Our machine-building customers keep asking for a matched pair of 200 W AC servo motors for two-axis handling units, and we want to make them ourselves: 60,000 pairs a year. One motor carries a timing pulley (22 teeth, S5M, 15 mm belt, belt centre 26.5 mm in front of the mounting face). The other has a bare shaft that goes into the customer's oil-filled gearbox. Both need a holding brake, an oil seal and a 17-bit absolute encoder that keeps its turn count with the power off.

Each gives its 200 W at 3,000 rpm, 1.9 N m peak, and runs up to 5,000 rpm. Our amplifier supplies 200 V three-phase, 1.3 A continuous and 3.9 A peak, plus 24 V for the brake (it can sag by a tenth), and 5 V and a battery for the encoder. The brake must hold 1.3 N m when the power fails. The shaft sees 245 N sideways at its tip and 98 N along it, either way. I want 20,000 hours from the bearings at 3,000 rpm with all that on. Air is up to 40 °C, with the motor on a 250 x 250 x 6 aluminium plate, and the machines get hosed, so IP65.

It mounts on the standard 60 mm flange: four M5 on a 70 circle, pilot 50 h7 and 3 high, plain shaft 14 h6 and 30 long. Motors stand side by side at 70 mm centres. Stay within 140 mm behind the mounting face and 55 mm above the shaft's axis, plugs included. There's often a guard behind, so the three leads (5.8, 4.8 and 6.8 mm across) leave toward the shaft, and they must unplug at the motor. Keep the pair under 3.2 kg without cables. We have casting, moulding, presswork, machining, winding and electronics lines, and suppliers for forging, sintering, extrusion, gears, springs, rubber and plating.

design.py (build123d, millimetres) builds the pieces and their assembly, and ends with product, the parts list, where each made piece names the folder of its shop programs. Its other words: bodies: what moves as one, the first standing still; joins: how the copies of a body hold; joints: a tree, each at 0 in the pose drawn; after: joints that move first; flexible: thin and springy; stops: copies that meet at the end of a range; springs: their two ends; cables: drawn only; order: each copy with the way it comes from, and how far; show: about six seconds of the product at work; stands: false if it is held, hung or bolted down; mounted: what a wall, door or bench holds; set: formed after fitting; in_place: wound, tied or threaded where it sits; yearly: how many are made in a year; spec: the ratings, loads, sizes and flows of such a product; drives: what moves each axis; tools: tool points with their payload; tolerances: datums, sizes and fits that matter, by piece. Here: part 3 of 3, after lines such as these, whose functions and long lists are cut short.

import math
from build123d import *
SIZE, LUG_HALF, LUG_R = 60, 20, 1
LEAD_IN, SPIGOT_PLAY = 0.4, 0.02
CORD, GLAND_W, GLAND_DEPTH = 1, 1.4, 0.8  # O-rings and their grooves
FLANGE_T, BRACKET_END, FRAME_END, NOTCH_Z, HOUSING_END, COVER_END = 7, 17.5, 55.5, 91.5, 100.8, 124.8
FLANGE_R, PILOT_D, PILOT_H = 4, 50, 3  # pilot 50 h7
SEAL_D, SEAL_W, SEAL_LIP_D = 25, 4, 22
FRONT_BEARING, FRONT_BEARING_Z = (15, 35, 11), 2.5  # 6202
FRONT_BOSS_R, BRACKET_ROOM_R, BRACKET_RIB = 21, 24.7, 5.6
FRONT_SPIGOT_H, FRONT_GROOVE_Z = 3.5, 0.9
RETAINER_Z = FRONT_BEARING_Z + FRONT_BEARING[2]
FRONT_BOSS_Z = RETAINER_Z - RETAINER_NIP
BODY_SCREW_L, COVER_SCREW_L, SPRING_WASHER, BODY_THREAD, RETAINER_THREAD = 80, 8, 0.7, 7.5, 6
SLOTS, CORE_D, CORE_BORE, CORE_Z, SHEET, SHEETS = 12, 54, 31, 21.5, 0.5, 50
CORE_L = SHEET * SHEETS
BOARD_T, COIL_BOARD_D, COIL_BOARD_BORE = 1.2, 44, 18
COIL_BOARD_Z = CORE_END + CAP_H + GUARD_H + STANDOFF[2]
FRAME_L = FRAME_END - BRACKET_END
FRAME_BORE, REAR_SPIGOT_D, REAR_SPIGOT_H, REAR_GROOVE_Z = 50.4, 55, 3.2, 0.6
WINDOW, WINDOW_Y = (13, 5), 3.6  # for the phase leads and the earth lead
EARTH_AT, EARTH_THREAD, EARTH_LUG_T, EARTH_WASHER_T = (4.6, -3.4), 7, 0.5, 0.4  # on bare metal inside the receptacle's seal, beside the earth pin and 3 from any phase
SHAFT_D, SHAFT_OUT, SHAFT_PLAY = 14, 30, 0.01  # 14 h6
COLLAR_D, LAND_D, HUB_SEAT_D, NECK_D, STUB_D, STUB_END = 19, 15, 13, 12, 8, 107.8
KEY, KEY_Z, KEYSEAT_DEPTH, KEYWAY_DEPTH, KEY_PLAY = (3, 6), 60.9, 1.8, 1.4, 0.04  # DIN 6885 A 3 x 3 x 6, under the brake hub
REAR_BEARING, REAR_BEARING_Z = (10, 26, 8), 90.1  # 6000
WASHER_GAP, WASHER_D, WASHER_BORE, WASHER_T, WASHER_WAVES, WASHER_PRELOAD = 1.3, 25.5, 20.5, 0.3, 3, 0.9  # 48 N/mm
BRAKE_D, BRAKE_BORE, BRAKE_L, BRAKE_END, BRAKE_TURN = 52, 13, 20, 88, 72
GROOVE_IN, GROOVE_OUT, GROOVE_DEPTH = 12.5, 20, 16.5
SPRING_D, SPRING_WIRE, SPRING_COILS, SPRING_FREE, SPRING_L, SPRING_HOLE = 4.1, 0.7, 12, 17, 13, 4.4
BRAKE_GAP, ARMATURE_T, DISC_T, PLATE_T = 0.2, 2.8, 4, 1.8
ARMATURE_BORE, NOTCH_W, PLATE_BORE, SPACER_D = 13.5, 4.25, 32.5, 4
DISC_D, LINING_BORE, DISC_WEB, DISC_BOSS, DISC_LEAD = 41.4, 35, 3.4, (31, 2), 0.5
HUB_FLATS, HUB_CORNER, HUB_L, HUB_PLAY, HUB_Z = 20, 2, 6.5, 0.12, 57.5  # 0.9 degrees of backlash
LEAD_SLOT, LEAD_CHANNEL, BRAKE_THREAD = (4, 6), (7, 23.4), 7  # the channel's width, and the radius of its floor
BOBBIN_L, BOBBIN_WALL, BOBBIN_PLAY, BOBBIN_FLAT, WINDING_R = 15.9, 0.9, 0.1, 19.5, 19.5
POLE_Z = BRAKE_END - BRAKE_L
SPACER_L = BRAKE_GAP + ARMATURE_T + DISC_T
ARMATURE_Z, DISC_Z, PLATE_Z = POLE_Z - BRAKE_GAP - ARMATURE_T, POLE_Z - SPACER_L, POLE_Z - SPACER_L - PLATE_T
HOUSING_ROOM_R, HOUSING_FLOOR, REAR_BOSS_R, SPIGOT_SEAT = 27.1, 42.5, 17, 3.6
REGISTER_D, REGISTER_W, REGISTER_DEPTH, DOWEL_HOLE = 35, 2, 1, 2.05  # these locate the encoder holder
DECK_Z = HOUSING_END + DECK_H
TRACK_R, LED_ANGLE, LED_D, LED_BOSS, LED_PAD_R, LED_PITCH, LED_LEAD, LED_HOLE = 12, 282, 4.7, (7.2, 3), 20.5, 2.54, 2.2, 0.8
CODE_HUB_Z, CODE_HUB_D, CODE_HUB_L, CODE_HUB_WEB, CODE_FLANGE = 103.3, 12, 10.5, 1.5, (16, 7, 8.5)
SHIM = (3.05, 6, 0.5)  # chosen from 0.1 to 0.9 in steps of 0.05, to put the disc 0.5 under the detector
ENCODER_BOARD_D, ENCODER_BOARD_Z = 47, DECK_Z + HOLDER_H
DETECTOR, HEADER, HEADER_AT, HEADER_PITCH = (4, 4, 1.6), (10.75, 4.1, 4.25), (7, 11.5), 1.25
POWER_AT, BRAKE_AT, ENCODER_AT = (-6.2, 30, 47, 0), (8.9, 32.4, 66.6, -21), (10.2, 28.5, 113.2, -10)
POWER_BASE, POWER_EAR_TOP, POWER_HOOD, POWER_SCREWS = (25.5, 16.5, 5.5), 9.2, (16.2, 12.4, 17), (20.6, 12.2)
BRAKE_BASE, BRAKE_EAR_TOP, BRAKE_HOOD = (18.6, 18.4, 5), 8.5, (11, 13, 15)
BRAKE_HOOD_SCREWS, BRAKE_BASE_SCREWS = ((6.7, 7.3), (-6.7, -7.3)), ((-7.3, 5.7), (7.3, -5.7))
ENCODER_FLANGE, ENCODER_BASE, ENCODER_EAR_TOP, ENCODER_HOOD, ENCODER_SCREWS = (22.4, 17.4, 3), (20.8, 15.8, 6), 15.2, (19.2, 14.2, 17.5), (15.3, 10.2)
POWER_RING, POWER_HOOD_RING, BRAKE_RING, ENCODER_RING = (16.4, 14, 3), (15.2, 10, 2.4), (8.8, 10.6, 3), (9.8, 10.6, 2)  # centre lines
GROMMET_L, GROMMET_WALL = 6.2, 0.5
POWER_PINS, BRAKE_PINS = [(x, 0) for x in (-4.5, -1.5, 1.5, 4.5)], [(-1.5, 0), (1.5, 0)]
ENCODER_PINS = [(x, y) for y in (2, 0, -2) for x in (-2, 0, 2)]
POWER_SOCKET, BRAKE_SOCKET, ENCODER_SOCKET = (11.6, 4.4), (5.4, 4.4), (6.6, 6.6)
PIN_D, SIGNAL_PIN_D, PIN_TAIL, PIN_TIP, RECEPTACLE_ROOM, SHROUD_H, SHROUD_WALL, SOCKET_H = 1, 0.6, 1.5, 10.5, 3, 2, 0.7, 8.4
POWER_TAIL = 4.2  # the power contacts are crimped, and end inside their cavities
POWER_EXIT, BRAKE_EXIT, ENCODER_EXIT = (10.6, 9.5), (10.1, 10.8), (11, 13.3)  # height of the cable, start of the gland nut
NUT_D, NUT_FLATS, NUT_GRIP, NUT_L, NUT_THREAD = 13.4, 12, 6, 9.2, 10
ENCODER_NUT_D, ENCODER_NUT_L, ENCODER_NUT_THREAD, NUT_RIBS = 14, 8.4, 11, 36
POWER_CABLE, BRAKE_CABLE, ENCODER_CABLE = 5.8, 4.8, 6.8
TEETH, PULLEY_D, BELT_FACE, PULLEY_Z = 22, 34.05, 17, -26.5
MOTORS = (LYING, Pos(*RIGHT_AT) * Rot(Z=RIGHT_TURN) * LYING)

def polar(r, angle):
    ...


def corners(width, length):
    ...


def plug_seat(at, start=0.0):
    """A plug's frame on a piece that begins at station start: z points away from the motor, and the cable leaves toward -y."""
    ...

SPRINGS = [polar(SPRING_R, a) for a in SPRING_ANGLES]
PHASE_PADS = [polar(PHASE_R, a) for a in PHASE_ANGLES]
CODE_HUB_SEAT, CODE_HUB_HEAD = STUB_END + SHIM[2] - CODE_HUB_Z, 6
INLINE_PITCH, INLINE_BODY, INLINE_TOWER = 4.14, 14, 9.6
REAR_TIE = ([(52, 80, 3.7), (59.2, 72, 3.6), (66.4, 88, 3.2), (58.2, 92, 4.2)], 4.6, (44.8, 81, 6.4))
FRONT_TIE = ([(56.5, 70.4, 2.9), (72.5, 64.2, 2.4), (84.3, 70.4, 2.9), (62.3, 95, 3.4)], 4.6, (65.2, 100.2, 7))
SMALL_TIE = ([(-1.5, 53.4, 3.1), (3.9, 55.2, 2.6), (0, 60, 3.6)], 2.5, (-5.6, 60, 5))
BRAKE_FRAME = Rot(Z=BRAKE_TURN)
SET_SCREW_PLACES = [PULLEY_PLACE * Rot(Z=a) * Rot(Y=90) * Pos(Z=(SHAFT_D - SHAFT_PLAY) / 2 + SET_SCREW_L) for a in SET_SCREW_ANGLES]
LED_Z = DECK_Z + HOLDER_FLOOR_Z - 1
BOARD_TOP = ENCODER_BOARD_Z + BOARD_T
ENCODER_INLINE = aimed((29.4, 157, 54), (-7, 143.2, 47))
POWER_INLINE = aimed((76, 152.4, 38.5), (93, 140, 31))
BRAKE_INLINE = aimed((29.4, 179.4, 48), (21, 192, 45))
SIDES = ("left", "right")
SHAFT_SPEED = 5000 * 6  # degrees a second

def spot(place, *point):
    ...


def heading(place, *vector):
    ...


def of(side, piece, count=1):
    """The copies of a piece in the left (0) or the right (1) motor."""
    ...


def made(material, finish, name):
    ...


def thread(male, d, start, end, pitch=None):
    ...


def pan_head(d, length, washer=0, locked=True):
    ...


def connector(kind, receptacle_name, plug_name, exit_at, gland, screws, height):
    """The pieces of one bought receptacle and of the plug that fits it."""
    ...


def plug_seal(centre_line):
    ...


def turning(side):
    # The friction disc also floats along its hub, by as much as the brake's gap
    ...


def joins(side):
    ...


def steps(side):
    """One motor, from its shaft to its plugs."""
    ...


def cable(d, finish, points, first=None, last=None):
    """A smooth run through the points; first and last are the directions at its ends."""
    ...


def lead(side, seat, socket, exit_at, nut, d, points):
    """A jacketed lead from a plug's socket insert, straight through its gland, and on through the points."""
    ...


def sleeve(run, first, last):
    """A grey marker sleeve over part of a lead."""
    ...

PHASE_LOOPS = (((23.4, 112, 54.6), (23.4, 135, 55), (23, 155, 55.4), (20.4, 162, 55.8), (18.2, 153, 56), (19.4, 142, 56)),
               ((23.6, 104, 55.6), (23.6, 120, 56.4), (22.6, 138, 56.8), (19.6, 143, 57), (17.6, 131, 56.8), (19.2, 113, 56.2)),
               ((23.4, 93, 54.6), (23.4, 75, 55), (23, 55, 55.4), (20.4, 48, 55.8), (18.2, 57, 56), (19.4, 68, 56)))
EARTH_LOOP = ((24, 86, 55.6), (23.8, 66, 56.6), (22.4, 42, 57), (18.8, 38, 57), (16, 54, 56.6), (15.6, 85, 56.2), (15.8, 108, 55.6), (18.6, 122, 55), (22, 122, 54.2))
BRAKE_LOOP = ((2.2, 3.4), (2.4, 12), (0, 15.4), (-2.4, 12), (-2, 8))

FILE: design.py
def inner_wires(side):
    motor = MOTORS[side]
    power, brake, encoder = (motor * plug_seat(seat) for seat in (POWER_AT, BRAKE_AT, ENCODER_AT))
    rear, front, down = heading(motor, 0, 0, 1), heading(motor, 0, 0, -1), heading(motor, 0, -1, 0)
    board = COIL_BOARD_Z + BOARD_T

    def window(x):
        return [spot(power, x, WINDOW_Y, -1.4), spot(motor, POWER_AT[0] - x, math.sqrt((FRAME_BORE / 2 - 0.4) ** 2 - (POWER_AT[0] - x) ** 2), POWER_AT[2] + WINDOW_Y + 1.5)]

    def contact(x):
        return [spot(power, x, 0, POWER_TAIL), spot(power, x, 0.3, RECEPTACLE_ROOM - 0.4)]

    def behind(loop):
        return [spot(motor, *polar(r, angle), z) for r, angle, z in loop]

    # The earth lead goes in through the window, round the longest loop, and out again to its contact, so that it is the last to part
    lug = [spot(power, EARTH_AT[0] - 4.4, EARTH_AT[1], 0.9), spot(power, -3.2, EARTH_AT[1] + 0.2, 0.9), spot(power, -5.8, -0.6, 1.1), spot(power, -5, 2.2, 1.1)]
    wires = [cable(0.9, "#3f9b35 plastic", [*lug, *window(-3.9), *behind(EARTH_LOOP), *window(3.8)[::-1], *contact(POWER_PINS[3][0])[::-1]], heading(power, -1, 0, 0), heading(power, 0, 0, 1))]
    for (pin, _), lane, pad, loop, colour in zip(POWER_PINS[2::-1], (1.5, -1, -2.7), PHASE_PADS, PHASE_LOOPS, ("#2060b0", "#eeeeee", "#c02020")):
        wires.append(cable(0.9, f"{colour} plastic", [*contact(pin), *window(lane), *behind(loop), spot(motor, *pad, board)], down, front))
    # Each brake lead has a loop in the magnet body's channel, so that the receptacle can be lifted
    for (pin, _), r in zip(BRAKE_PINS, (LEAD_CHANNEL[1] + 2, LEAD_CHANNEL[1] + 1)):
        way = [*[(r, across, depth) for across, depth in BRAKE_LOOP], (r, 0.6 * pin, 4.4), (GROOVE_OUT + 2, 0.6 * pin, 3.4), (WINDING_R, 0.6 * pin, 3)]
        loop = [spot(motor * BRAKE_FRAME, x, y, POLE_Z + z) for x, y, z in way]
        wires.append(cable(0.9, "#d8b020 plastic", [spot(brake, pin, 0, PIN_TAIL), spot(brake, 0.6 * pin, 1.7, 0.4 - GROMMET_L), *loop], down))
    # The encoder's wires make one turn over the board, so that their plug is reached with the cover held aside
    signals = sorted(ENCODER_PINS[:6], key=lambda p: (-p[0], -p[1]))
    for k, (pin, colour) in enumerate(zip(signals, ("#3f9b35", "#e07818", "#eeeeee", "#2060b0", "#202020", "#c02020"))):
        x, y, z = HEADER_AT[0] + (k - 2.5) * HEADER_PITCH, HEADER_AT[1] + HEADER[1] + 0.15, BOARD_TOP + 2.1
        lane, high = 0.65 * k, z + 2.9
        loop = [(6 + lane * 1.4, 23.4, z - 0.6), (5 + lane, 19, high), (4 + lane, 11, high), (-2, 6 - lane, high - 0.6), (-7 - lane, 11.5, z + 1.2), (-3, 17.2 + lane, z + 0.4), (x - 2.2, 17.9 + lane, z), (x, y, z)]
        wires.append(cable(0.6, f"{colour} plastic", [spot(encoder, *pin, PIN_TAIL), *[spot(motor, *p) for p in loop]], down, down))
    for across, colour in ((-LED_PITCH / 2, "#202020"), (LED_PITCH / 2, "#c02020")):
        low = LED_Z - LED_LEAD + 0.3
        way = [(TRACK_R + 0.25, low), (LED_PAD_R - 2.6, low), (LED_PAD_R, low + 2.6), (LED_PAD_R, ENCODER_BOARD_Z)]
        run = cable(0.6, f"{colour} plastic", [spot(motor * Rot(Z=LED_ANGLE), r, across, z) for r, z in way])
        run["through"][1][2], run["through"][2][2] = run["through"][0][2], rear
        wires.append(run)
    return wires


def outer_leads():
    power, brake = (POWER_AT, POWER_SOCKET, POWER_EXIT, NUT_L, POWER_CABLE), (BRAKE_AT, BRAKE_SOCKET, BRAKE_EXIT, NUT_L, BRAKE_CABLE)
    encoder = (ENCODER_AT, ENCODER_SOCKET, ENCODER_EXIT, ENCODER_NUT_L, ENCODER_CABLE)
    left_power = lead(0, *power, [(1.2, 19.6, 70.2), (-6.8, 6, 69), (-18, -7.5, 66), (-33, -20.6, 60), (-48.5, -32, 53), (-62, -42.5, 46)])
    left_brake = lead(0, *brake, [(-21.5, 37, 70.5), (-29.5, 26, 69), (-40, 15, 66), (-54, 1.7, 59), (-65, -12, 51), (-69.5, -26, 45), (-73, -44, 38)])
    left_encoder = lead(0, *encoder, [(-18, 80, 70), (-24, 68, 70), (-29, 55, 68), (-35.5, 37, 63), (-45, 19, 56), (-58, 2, 48), (-72, -13, 41), (-82.5, -27, 35), (-86, -44, 30)])
    right_power = lead(1, *power, [(85.6, 20, 70.4), (85.2, 6, 70.4), (73, -2.6, 70.4), (60.5, 6, 70.4), (56.6, 25.8, 70.4), (53, 44, 75), (51.2, 62, 79.6), (52, 87, 80), (55, 106, 81),
                                   (61.5, 122, 80), (70, 136, 70), (80, 151, 59), (82.5, 163, 55), (73, 168.5, 53.6), (58, 164, 53.4), (49, 161.2, 53.4), (45.4, 159.6, 53)])
    right_brake = lead(1, *brake, [(60.4, 42, 68.4), (66.5, 34, 65.4), (72.5, 27.7, 64.2), (78, 17, 67), (77.5, 7.5, 76), (73, 10.5, 84), (68.8, 27.4, 85), (66.8, 60, 87.6), (66.4, 87, 88),
                                   (67.6, 111, 87), (70.3, 132, 80), (74, 158, 69), (74.6, 171, 64), (67, 177, 60.5), (56, 171, 56.6), (47.5, 166.3, 55.2), (43.5, 166, 55)])
    right_encoder = lead(1, *encoder, [(59.2, 87, 72), (57.6, 71, 79.6), (58.6, 54, 82), (60.8, 37, 78.4), (63, 24, 79.6), (64, 19.6, 87.5), (62.3, 26.5, 95), (60.7, 36, 95.4), (58.7, 58, 93.4),
                                       (58.2, 87, 92), (58.6, 98, 90.6), (61.5, 131, 84), (65.5, 150, 75), (62.5, 163, 67), (48.6, 162.6, 60), spot(ENCODER_INLINE, 0, 0, 0)])
    cores = [cable(1.7, f"{colour} plastic", [(45.4, 159.6 + 1.2 * u, 53 + 1.2 * v), (44.6 + 1.2 * u, 156 + u, 51 + 1.2 * v), (52, 153.6 + 1.8 * u, 47.5 + v), (65, 154.6 + 1.8 * u, 43 + v),
                                              spot(POWER_INLINE, 0, u * INLINE_PITCH / 2, v * INLINE_PITCH / 2)], None, heading(POWER_INLINE, 1, 0, 0))
             for (u, v), colour in zip(corners(2, 2), ("#c02020", "#2a7fa0", "#eeeeee", "#b8c060"))]
    pair = [cable(1.7, "#c8b060 plastic", [(43.5, 166 + u, 55), (36.4 + u, 170.6 + u, 52), spot(BRAKE_INLINE, 0, -u * INLINE_PITCH / 2, 0)], None, heading(BRAKE_INLINE, 1, 0, 0)) for u in (-1, 1)]
    return [left_power, left_brake, left_encoder, right_power, right_brake, right_encoder, *cores, *pair,
            sleeve(left_brake, 7, 8), sleeve(right_power, 7, 10), sleeve(right_brake, 9, 11), sleeve(right_encoder, 9, 12)]


def spigot_fit(d, groove, position):
    """The bands of a spigot and of its O-ring groove's floor: 0.02 to 0.07 of play, and 17 to 20% of squeeze."""
    return [{"at": [(d - SPIGOT_PLAY) / 2, 0, groove + GLAND_W + 0.4], "size": "h6", "position": position}, {"at": [d / 2 - GLAND_DEPTH, 0, groove + GLAND_W / 2], "size": "h8"}]


PULLEY_COPIES = ["Timing pulley-1", "Pulley flange-1", "Pulley flange-2", "Set screw-1", "Set screw-2"]
BLACK, BRIGHT = "#242424 paint", "aluminium"

product = {
    "name": "AC servo motors 200 W with holding brake and absolute encoder, a pair",
    "yearly": 60000,
    "pieces": {
        **made("aluminium A380", BRIGHT, "Front bracket"), **made("aluminium 6063-T6", BLACK, "Stator frame"), **made("aluminium A380", BLACK, "Brake housing"),
        **made("PBT-GF30 V0", "#242424 plastic", "Encoder cover"), **made("steel DC01", "zinc steel", "Bearing retainer"),
        **made("electrical steel M400-50A", "steel", "Stator lamination"), **made("PBT-GF30 V0", "#e8e0c8 plastic", "Stator insulator"), **made("FR4", "green plastic", "Coil board"),
        **made("steel C45", "steel", "Shaft"), **made("electrical steel M400-50A", "steel", "Rotor lamination"), **made("brass C260", "brass", "Balance ring"), **made("silicone", "black rubber", "Lead bush"),
        **made("sintered steel", "steel", "Brake hub"), **made("bakelite", "#5a4630 plastic", "Friction disc"), **made("sintered steel", "blackened steel", "Brake magnet body"),
        **made("PA6-GF30", "#e8e0c8 plastic", "Brake bobbin"), **made("spring steel", "steel", "Brake spring"), **made("steel DC01", "blackened steel", "Brake armature"),
        **made("cold-heading steel C10C", "zinc steel", "Brake spacer"), **made("steel DC01", "blackened steel", "Brake plate"),
        **made("PBT-GF30", "black plastic", "Encoder holder"), **made("aluminium 6061-T6", BRIGHT, "Encoder hub"), **made("FR4", "green plastic", "Encoder board"),
        **made("rubber NBR", "black rubber", "Encoder gasket"), **made("aluminium 5052-H32", BRIGHT, "Pulley flange"),
        "Timing pulley": {"folder": "timing_pulley", "material": "aluminium 6061-T6", "finish": BRIGHT, "set": True},
        "Stator coil": {"bought": "enamelled copper winding wire 0.355, 94 turns, 1.25 ohm, 3.9 A peak", "material": "copper", "finish": "copper", "grams": 6.2},
        "Slot liner": {"bought": "polyester slot insulating film 0.25, class B, cut and creased from the roll by the inserting machine", "material": "PET", "finish": "#f4f1e6 plastic"},
        "Terminal pin": {"bought": "tinned square bobbin pin 0.64 x 5.5", "material": "phosphor bronze", "finish": "tin"},
        "Hub key": {"bought": "DIN 6885 A parallel key 3 x 3 x 6", "material": "steel C45", "finish": "steel"},
        "Brake coil": {"bought": "enamelled copper winding wire 0.212, 1440 turns, for the brake of 1.3 N m, 24 V 7.9 W", "material": "copper", "finish": "copper", "grams": 47},
        "Rotor magnet": {"bought": "NdFeB 40SH radial ring magnet 30 x 25.2 x 24.8, magnetised to 10 poles", "material": "steel", "finish": "nickel", "grams": 39},
        "Rotor wrap": {"bought": "resin impregnated glass banding tape 0.15", "material": "glass", "finish": "#d9cf9a plastic", "grams": 0.7},
        # Both bearings are ordered with two shields, C3 clearance and polyurea grease: 6202 ZZ C3 and 6000 ZZ C3
        "Front bearing outer ring": {"bought": "BEARING 6202"}, "Front bearing inner ring": {"bought": "BEARING 6202"},
        "Rear bearing outer ring": {"bought": "BEARING 6000"}, "Rear bearing inner ring": {"bought": "BEARING 6000"},
        "Wave washer": {"bought": "bearing preload wave washer 25.5 x 20.5 x 0.3, 2.2 high, 43 N at 1.3", "material": "spring steel", "finish": "blackened steel", "flexible": True},
        "Oil seal": {"bought": "radial shaft seal 14 x 25 x 4 to drawing, NBR on a steel case", "material": "rubber NBR", "finish": "black rubber", "grams": 3},
        "Front O-ring": {"bought": "ORING 52x1"}, "Rear O-ring": {"bought": "ORING 53x1"}, "Cover O-ring": {"bought": "ORING 51x1"},
        "Body screw": pan_head(3, BODY_SCREW_L, SPRING_WASHER), "Cover screw": pan_head(2.5, COVER_SCREW_L, SPRING_WASHER),
        "Retainer screw": {"bought": "JIS B1111 cross recessed countersunk screw M2 x 6, thread lock", "material": "steel", "finish": "nickel", "threads": [thread(True, 2, (0, 0, -1), (0, 0, -6))]},
        "Brake mounting screw": {"bought": "ISO4762 M2.5x20, thread lock"}, "Hub screw": {"bought": "ISO4762 M3x8, thread lock"},
        "Set screw": {"bought": "ISO4026 M4x8, thread lock", "finish": "nickel"},
        "Board screw": pan_head(2, 18), "Brake plate screw": pan_head(2, 14), "Encoder plug screw": pan_head(2, 14), "Power plug screw": pan_head(2, 8), "Brake plug screw": pan_head(2, 8),
        "Power receptacle screw": pan_head(2, 6), "Encoder receptacle screw": pan_head(2, 6),
        "Earth screw": pan_head(2, 4, locked=False),  # its toothed washer locks it, and its thread conducts
        "Threaded insert": {"bought": "INSERT M2x3"},
        "Earth lug": {"bought": "crimp ring terminal M2, protective earth", "material": "copper", "finish": "tin"},
        "Earth lock washer": {"bought": "DIN 6798 A toothed lock washer M2, captive on its screw", "material": "spring steel", "finish": "nickel"},
        "Lead grommet": {"bought": "oval rubber grommet for a 7 x 5 hole", "material": "rubber NBR", "finish": "black rubber"},
        "Encoder LED": {"bought": "infrared encoder LED with collimating lens, 4.7 mm, 850 nm, 50 mA", "material": "PC", "finish": "clear", "grams": 0.2},
        "Code disc": {"bought": "absolute encoder code disc, chrome on glass, 30 x 10 x 1", "material": "glass", "finish": "clear"},
        "Turn counter magnet": {"bought": "NdFeB ring magnet 14 x 10 x 1, magnetised across", "material": "steel", "finish": "nickel", "grams": 0.6},
        "Encoder shim": {"bought": "DIN 988 shim ring 3 x 6, 0.1 to 0.9 to suit", "material": "steel", "finish": "steel"},
        "Photodetector": {"bought": "optical encoder sensor chip with phased array, 17 bit, 3.3 V, QFN-16", "material": "PC", "finish": "black plastic", "grams": 0.1},
        "Board header": {"bought": "JST SM06B-GHS-TB header, 6 poles, 1 A", "material": "PA6", "finish": "#efe8d5 plastic"},
        "Board plug": {"bought": "JST GHR-06V-S plug, 6 poles, 1 A", "material": "PA6", "finish": "white plastic"},
        **connector("Power", "JAE JN4 power receptacle, 4 poles, 250 V 4 A", "JAE JN4FT04SJ1-R power plug, 250 V 4 A, IP65", POWER_EXIT, NUT_THREAD, corners(*POWER_SCREWS), POWER_BASE[2]),
        **connector("Brake", "JAE JN4 receptacle, 2 poles, 24 V 1 A", "JAE JN4FT02SJ1-R plug, 24 V 1 A, IP65", BRAKE_EXIT, NUT_THREAD, BRAKE_HOOD_SCREWS, BRAKE_BASE[2]),
        **connector("Encoder", "TE signal receptacle, 9 poles, 5 V 1 A", "TE 2174053-1 signal plug, 9 poles, IP65", ENCODER_EXIT, ENCODER_NUT_THREAD, corners(*ENCODER_SCREWS), ENCODER_BASE[2]),
        "Power O-ring": plug_seal(POWER_RING), "Power hood O-ring": plug_seal(POWER_HOOD_RING), "Brake O-ring": plug_seal(BRAKE_RING), "Encoder O-ring": plug_seal(ENCODER_RING),
        "Encoder lead connector": {"bought": "TE mini Mate-N-Lok plug, 9 poles, with boot", "material": "PA6", "finish": "#2a2827 plastic", "grams": 9},
        "Power lead connector": {"bought": "TE mini Mate-N-Lok plug, 4 poles, 600 V 7 A", "material": "PA6", "finish": "#f0ede2 plastic", "grams": 3},
        "Brake lead connector": {"bought": "TE mini Mate-N-Lok plug, 2 poles, 600 V 7 A", "material": "PA6", "finish": "#f0ede2 plastic", "grams": 2},

        **{f"{name} cable tie": {"bought": f"nylon cable tie {tie[1]} wide", "material": "PA6", "finish": "#ecebe2 plastic", "flexible": True}
           for name, tie in (("Rear", REAR_TIE), ("Front", FRONT_TIE), ("Small", SMALL_TIE))},
    },
    "bodies": {"housings": ["Front bracket-1", "Front bracket-2"], "left rotor": turning(0) + PULLEY_COPIES, "right rotor": turning(1),
               "left armature": ["Brake armature-1"], "right armature": ["Brake armature-2"]},
    "joins": [*joins(0), *joins(1), ["Timing pulley-1", "Pulley flange-1", "stake"], ["Timing pulley-1", "Pulley flange-2", "stake"]],
    "joints": [joint for name, motor in zip(SIDES, MOTORS) for joint in (
        {"name": f"{name} shaft", "type": "hinge", "on": "housings", "moves": f"{name} rotor", "at": spot(motor, 0, 0, 0), "axis": heading(motor, 0, 0, -1), "after": {f"{name} brake": BRAKE_GAP}},
        {"name": f"{name} brake", "type": "slide", "on": "housings", "moves": f"{name} armature", "at": spot(motor, 0, 0, ARMATURE_Z), "axis": heading(motor, 0, 0, 1), "range": [0, BRAKE_GAP]})],
    "stops": [{"joint": f"{name} brake", "at": lift, "between": [*of(side, "Brake armature"), *of(side, piece)]}
              for side, name in enumerate(SIDES) for lift, piece in ((0, "Friction disc"), (BRAKE_GAP, "Brake magnet body"))],
    "springs": [{"copy": copy, "from": ["housings", spot(MOTORS[side] * BRAKE_FRAME, *p, POLE_Z - BRAKE_GAP + SPRING_L)], "to": [f"{name} armature", spot(MOTORS[side] * BRAKE_FRAME, *p, POLE_Z - BRAKE_GAP)]}
                for side, name in enumerate(SIDES) for copy, p in zip(of(side, "Brake spring", len(SPRINGS)), SPRINGS)],
    # Warm, the shaft gives 0.64 N m at 1.3 A and 1.9 N m at 3.9 A; cold, the winding makes 180 V between lines at 5000 rpm.
    # It has 5.0 ohm a phase and 13.1 A/mm2, loses 35 W hot, and runs at about 118 C (125 at the hottest spot) in air of 40 C, against the 130 of class B.
    # The brake's six springs press with 125 N on two faces at a radius of 19.1: 1.9 N m, and still 1.3 if the friction falls to 0.28.
    # At 120 C and 21.6 V its magnet pulls with 185 N across the new gap of 0.2, and still lifts the armature when wear has opened it to 0.29.
    "drives": [{"joint": f"{name} shaft", "by": [of(side, "Stator coil", SLOTS)[0], *of(side, "Rotor magnet")], "rated": 0.64, "peak": 1.9, "speed": SHAFT_SPEED, "brake": True}
               for side, name in enumerate(SIDES)],
    "tools": [{"on": "Timing pulley-1", "at": spot(MOTORS[0], 0, 0, PULLEY_Z), "payload_kg": 25}, {"on": "Shaft-2", "at": spot(MOTORS[1], 0, 0, -SHAFT_OUT), "payload_kg": 25}],
    # Each motor has an amplifier in a cabinet, which is left out with its breaker, its fuses and its overload trip. Its rails:
    # - 200 V three-phase, 1.3 A rated and 3.9 A peak: power lead (4 x 0.75 mm2), power plug, three wires, coil board, twelve coils in star; the earth core goes on by a wire of its own to the lug on the frame.
    # - 24 V, 0.33 A, through the cabinet's brake relay and emergency stop contact, with its surge absorber: brake lead (2 x 0.5 mm2), brake plug, two wires, brake coil.
    #   The stop contact also cuts the amplifier's output, and the springs then hold the shaft.
    #   In a power cut the machine's battery-backed 24 V reaches the brake past both contacts, while its release button is held.
    # - 5 V, 0.1 A, with the RS-485 pair, the 3.6 V battery and the shield: encoder lead, encoder plug, six wires, encoder board, which feeds the detector and, by two wires, the LED.
    #   On the battery, only the controller and the two magnetic turn sensors stay fed, with about 25 microamperes.
    "cables": [*outer_leads(), *inner_wires(0), *inner_wires(1)],
    "order": [
        *steps(0),
        {"group": "pulley", "steps": [{"put": ["Timing pulley-1"]}, {"put": ["Pulley flange-1"], "from": [0, -1, 0], "travel": 10}, {"put": ["Pulley flange-2"], "from": [0, 1, 0], "travel": 10}]},
        {"put": ["@pulley"], "from": [0, -1, 0], "travel": 20},
        *[{"put": [f"Set screw-{k + 1}"], "from": heading(place, 0, 0, 1), "travel": 12} for k, place in enumerate(SET_SCREW_PLACES)],
        {"group": "right motor", "steps": steps(1)}, {"put": ["@right motor"], "from": [1, 0, 0], "travel": 30},
        {"put": ["Encoder lead connector-1", "Power lead connector-1", "Brake lead connector-1"], "from": [0, 1, 0], "travel": 30},
        {"put": ["Rear cable tie-1", "Front cable tie-1", "Small cable tie-1"], "in_place": "tied"}],
    "show": [{"move": {"left brake": BRAKE_GAP, "right brake": BRAKE_GAP}, "seconds": 0.4}, {"move": {"left shaft": 720, "right shaft": -720}, "seconds": 2.4},
             {"move": {"left shaft": 630, "right shaft": -630}, "seconds": 0.6}, {"move": {"left shaft": 540, "right shaft": -540}, "seconds": 0.6},
             {"move": {"left shaft": 0, "right shaft": 0}, "seconds": 1.8}, {"move": {"left brake": 0, "right brake": 0}, "seconds": 0.4}],
    "stands": False,
    "mounted": ["Front bracket-1", "Front bracket-2"],
    "spec": {"grams": 2860,  # two motors of 1.4 kg, the pulley and the inline connectors
             "volts": 200, "watts": 400, "ip": 65, "rpm": 3000, "ambient": 40,
             "mates": [["Front bracket-1", "PCD 70"], ["Front bracket-2", "PCD 70"]],
             # Both motors are alike: the belt's pull, the thrust and the peak torque are given for the left one
             "loads": [{"on": "Shaft-1", "newtons": 245, "way": [0, 0, -1], "at": spot(MOTORS[0], 0, 0, -SHAFT_OUT)},
                       {"on": "Shaft-1", "newtons": 98, "way": heading(MOTORS[0], 0, 0, 1), "at": spot(MOTORS[0], 0, 0, -SHAFT_OUT)},
                       {"joint": "left shaft", "newton_metres": 1.9}]},
    # Worst case, these lengths keep the wave washer between 10 and 54 N, and the brake's hub and pilot 0.3 clear of the armature and the rear bearing
    "tolerances": {
        "Shaft": {"general": "ISO 2768-mK", "datums": [[COLLAR_D / 2 - 0.5, 0, RETAINER_Z], [FRONT_BEARING[0] / 2, 0, FRONT_BEARING_Z + 3]],
                  "features": [{"at": [SHAFT_D / 2, 0, -SHAFT_OUT / 2], "size": [-0.001, SHAFT_PLAY], "position": 0.02, "ra": 0.4},  # 14 h6, which is also the seal's track
                               {"at": [FRONT_BEARING[0] / 2, 0, FRONT_BEARING_Z + 3], "size": "js5", "ra": 0.4},  # 15 m5, drawn at the middle of its band
                               {"at": [REAR_BEARING[0] / 2, 0, REAR_BEARING_Z + 4], "size": "h5", "position": 0.02, "ra": 0.8},  # drawn 0.01 over, so h5 makes it about k5
                               {"at": [HUB_SEAT_D / 2, 0, KEY_Z], "size": "h5", "position": 0.02},  # 0.006 to 0.025 tight in the hub
                               {"at": [STUB_D / 2, 0, STUB_END - 3], "size": "h5", "position": 0.02},
                               *[{"at": [r, 0, z], "place": 0.05} for r, z in ((LAND_D / 2 - 0.4, HUB_Z), (NECK_D / 2 - 0.4, REAR_BEARING_Z), (STUB_D / 2 - 1, STUB_END))]]},
        "Front bracket": {"general": "ISO 2768-mK", "datums": [[SIZE / 2 - 2, 0, 0], [PILOT_D / 2, 0, -PILOT_H / 2]],
                          "features": [{"at": [PILOT_D / 2, 0, -PILOT_H / 2], "size": "h7"}, {"at": [SEAL_D / 2, 0, SEAL_W / 2 - PILOT_H], "size": "H8", "position": 0.04},
                                       {"at": [FRONT_BEARING[1] / 2, 0, FRONT_BEARING_Z + 5], "size": "H7", "position": 0.04, "ra": 0.8},
                                       *spigot_fit(CORE_D, BRACKET_END + FRONT_GROOVE_Z, 0.04),
                                       *[{"at": [r, 0, z], "place": 0.04} for r, z in ((FRONT_BEARING[1] / 2 - 1, FRONT_BEARING_Z), (FRONT_BOSS_R - 2, FRONT_BOSS_Z), (SIZE / 2 - 1.5, BRACKET_END))]]},
        "Stator frame": {"general": "ISO 2768-mK", "datums": [[SIZE / 2 - 1, 0, 0], [CORE_D / 2, 0, CORE_L / 2]],
                         "features": [{"at": [CORE_D / 2, 0, CORE_L / 2], "size": "H6"}, *spigot_fit(REAR_SPIGOT_D, FRAME_L + REAR_GROOVE_Z, 0.03), {"at": [SIZE / 2 - 1, 0, FRAME_L], "place": 0.05}]},
        # The next three keep the brake's gap within 0.04
        **{piece: {"general": "ISO 2768-mK", "datums": [[-r, 0, 0]], "features": [{"at": [-r, 0, thickness], "place": band}]}
           for piece, r, thickness, band in (("Brake spacer", SPACER_D / 2 - 0.4, SPACER_L, 0.01), ("Brake armature", GROOVE_IN, ARMATURE_T, 0.01), ("Friction disc", DISC_D / 2 - 2, DISC_T, 0.02))},
        "Brake magnet body": {"general": "ISO 2768-mK", "datums": [[-GROOVE_OUT, 0, BRAKE_L]], "features": [{"at": [-GROOVE_IN + 2, 0, 0], "place": 0.05}]},
        "Brake hub": {"general": "ISO 2768-mK", "datums": [[HUB_SEAT_D / 2 + 3, 0, 0]], "features": [{"at": [HUB_SEAT_D / 2, 0, HUB_L / 2], "size": "H6"}, {"at": [HUB_SEAT_D / 2 + 3, 0, HUB_L], "place": 0.1}]},
        "Brake housing": {"general": "ISO 2768-mK", "datums": [[SIZE / 2 - 1, 0, 0], [REAR_SPIGOT_D / 2, 0, SPIGOT_SEAT / 2]],
                          "features": [{"at": [REAR_SPIGOT_D / 2, 0, SPIGOT_SEAT / 2], "size": "H7"},
                                       {"at": [REAR_BEARING[1] / 2, 0, REAR_BEARING_Z + 4 - FRAME_END], "size": "H7", "position": 0.02, "ra": 0.8},
                                       {"at": [REGISTER_D / 2, 0, DECK_Z - FRAME_END - REGISTER_DEPTH / 2], "size": "H9", "position": 0.06},
                                       *[{"at": [r, 0, z - FRAME_END], "place": 0.05} for r, z in (
                                           (REAR_BOSS_R - 2, BRAKE_END), (WASHER_BORE / 2, REAR_BEARING_Z + REAR_BEARING[2] + WASHER_GAP), (REAR_BOSS_R - 4, DECK_Z))]]},
        "Encoder hub": {"general": "ISO 2768-mK", "datums": [[SHIM[1] / 2 - 0.5, 0, CODE_HUB_SEAT], [STUB_D / 2, 0, CODE_HUB_SEAT / 2]],
                        "features": [{"at": [STUB_D / 2, 0, CODE_HUB_SEAT / 2], "size": "H7"}, {"at": [CODE_FLANGE[0] / 2 - 1, 0, CODE_FLANGE[2]], "place": 0.03}]},
        "Timing pulley": {"general": "ISO 2768-mK", "features": [{"at": [-SHAFT_D / 2, 0, BELT_FACE / 4], "size": "H7"}]}},
}
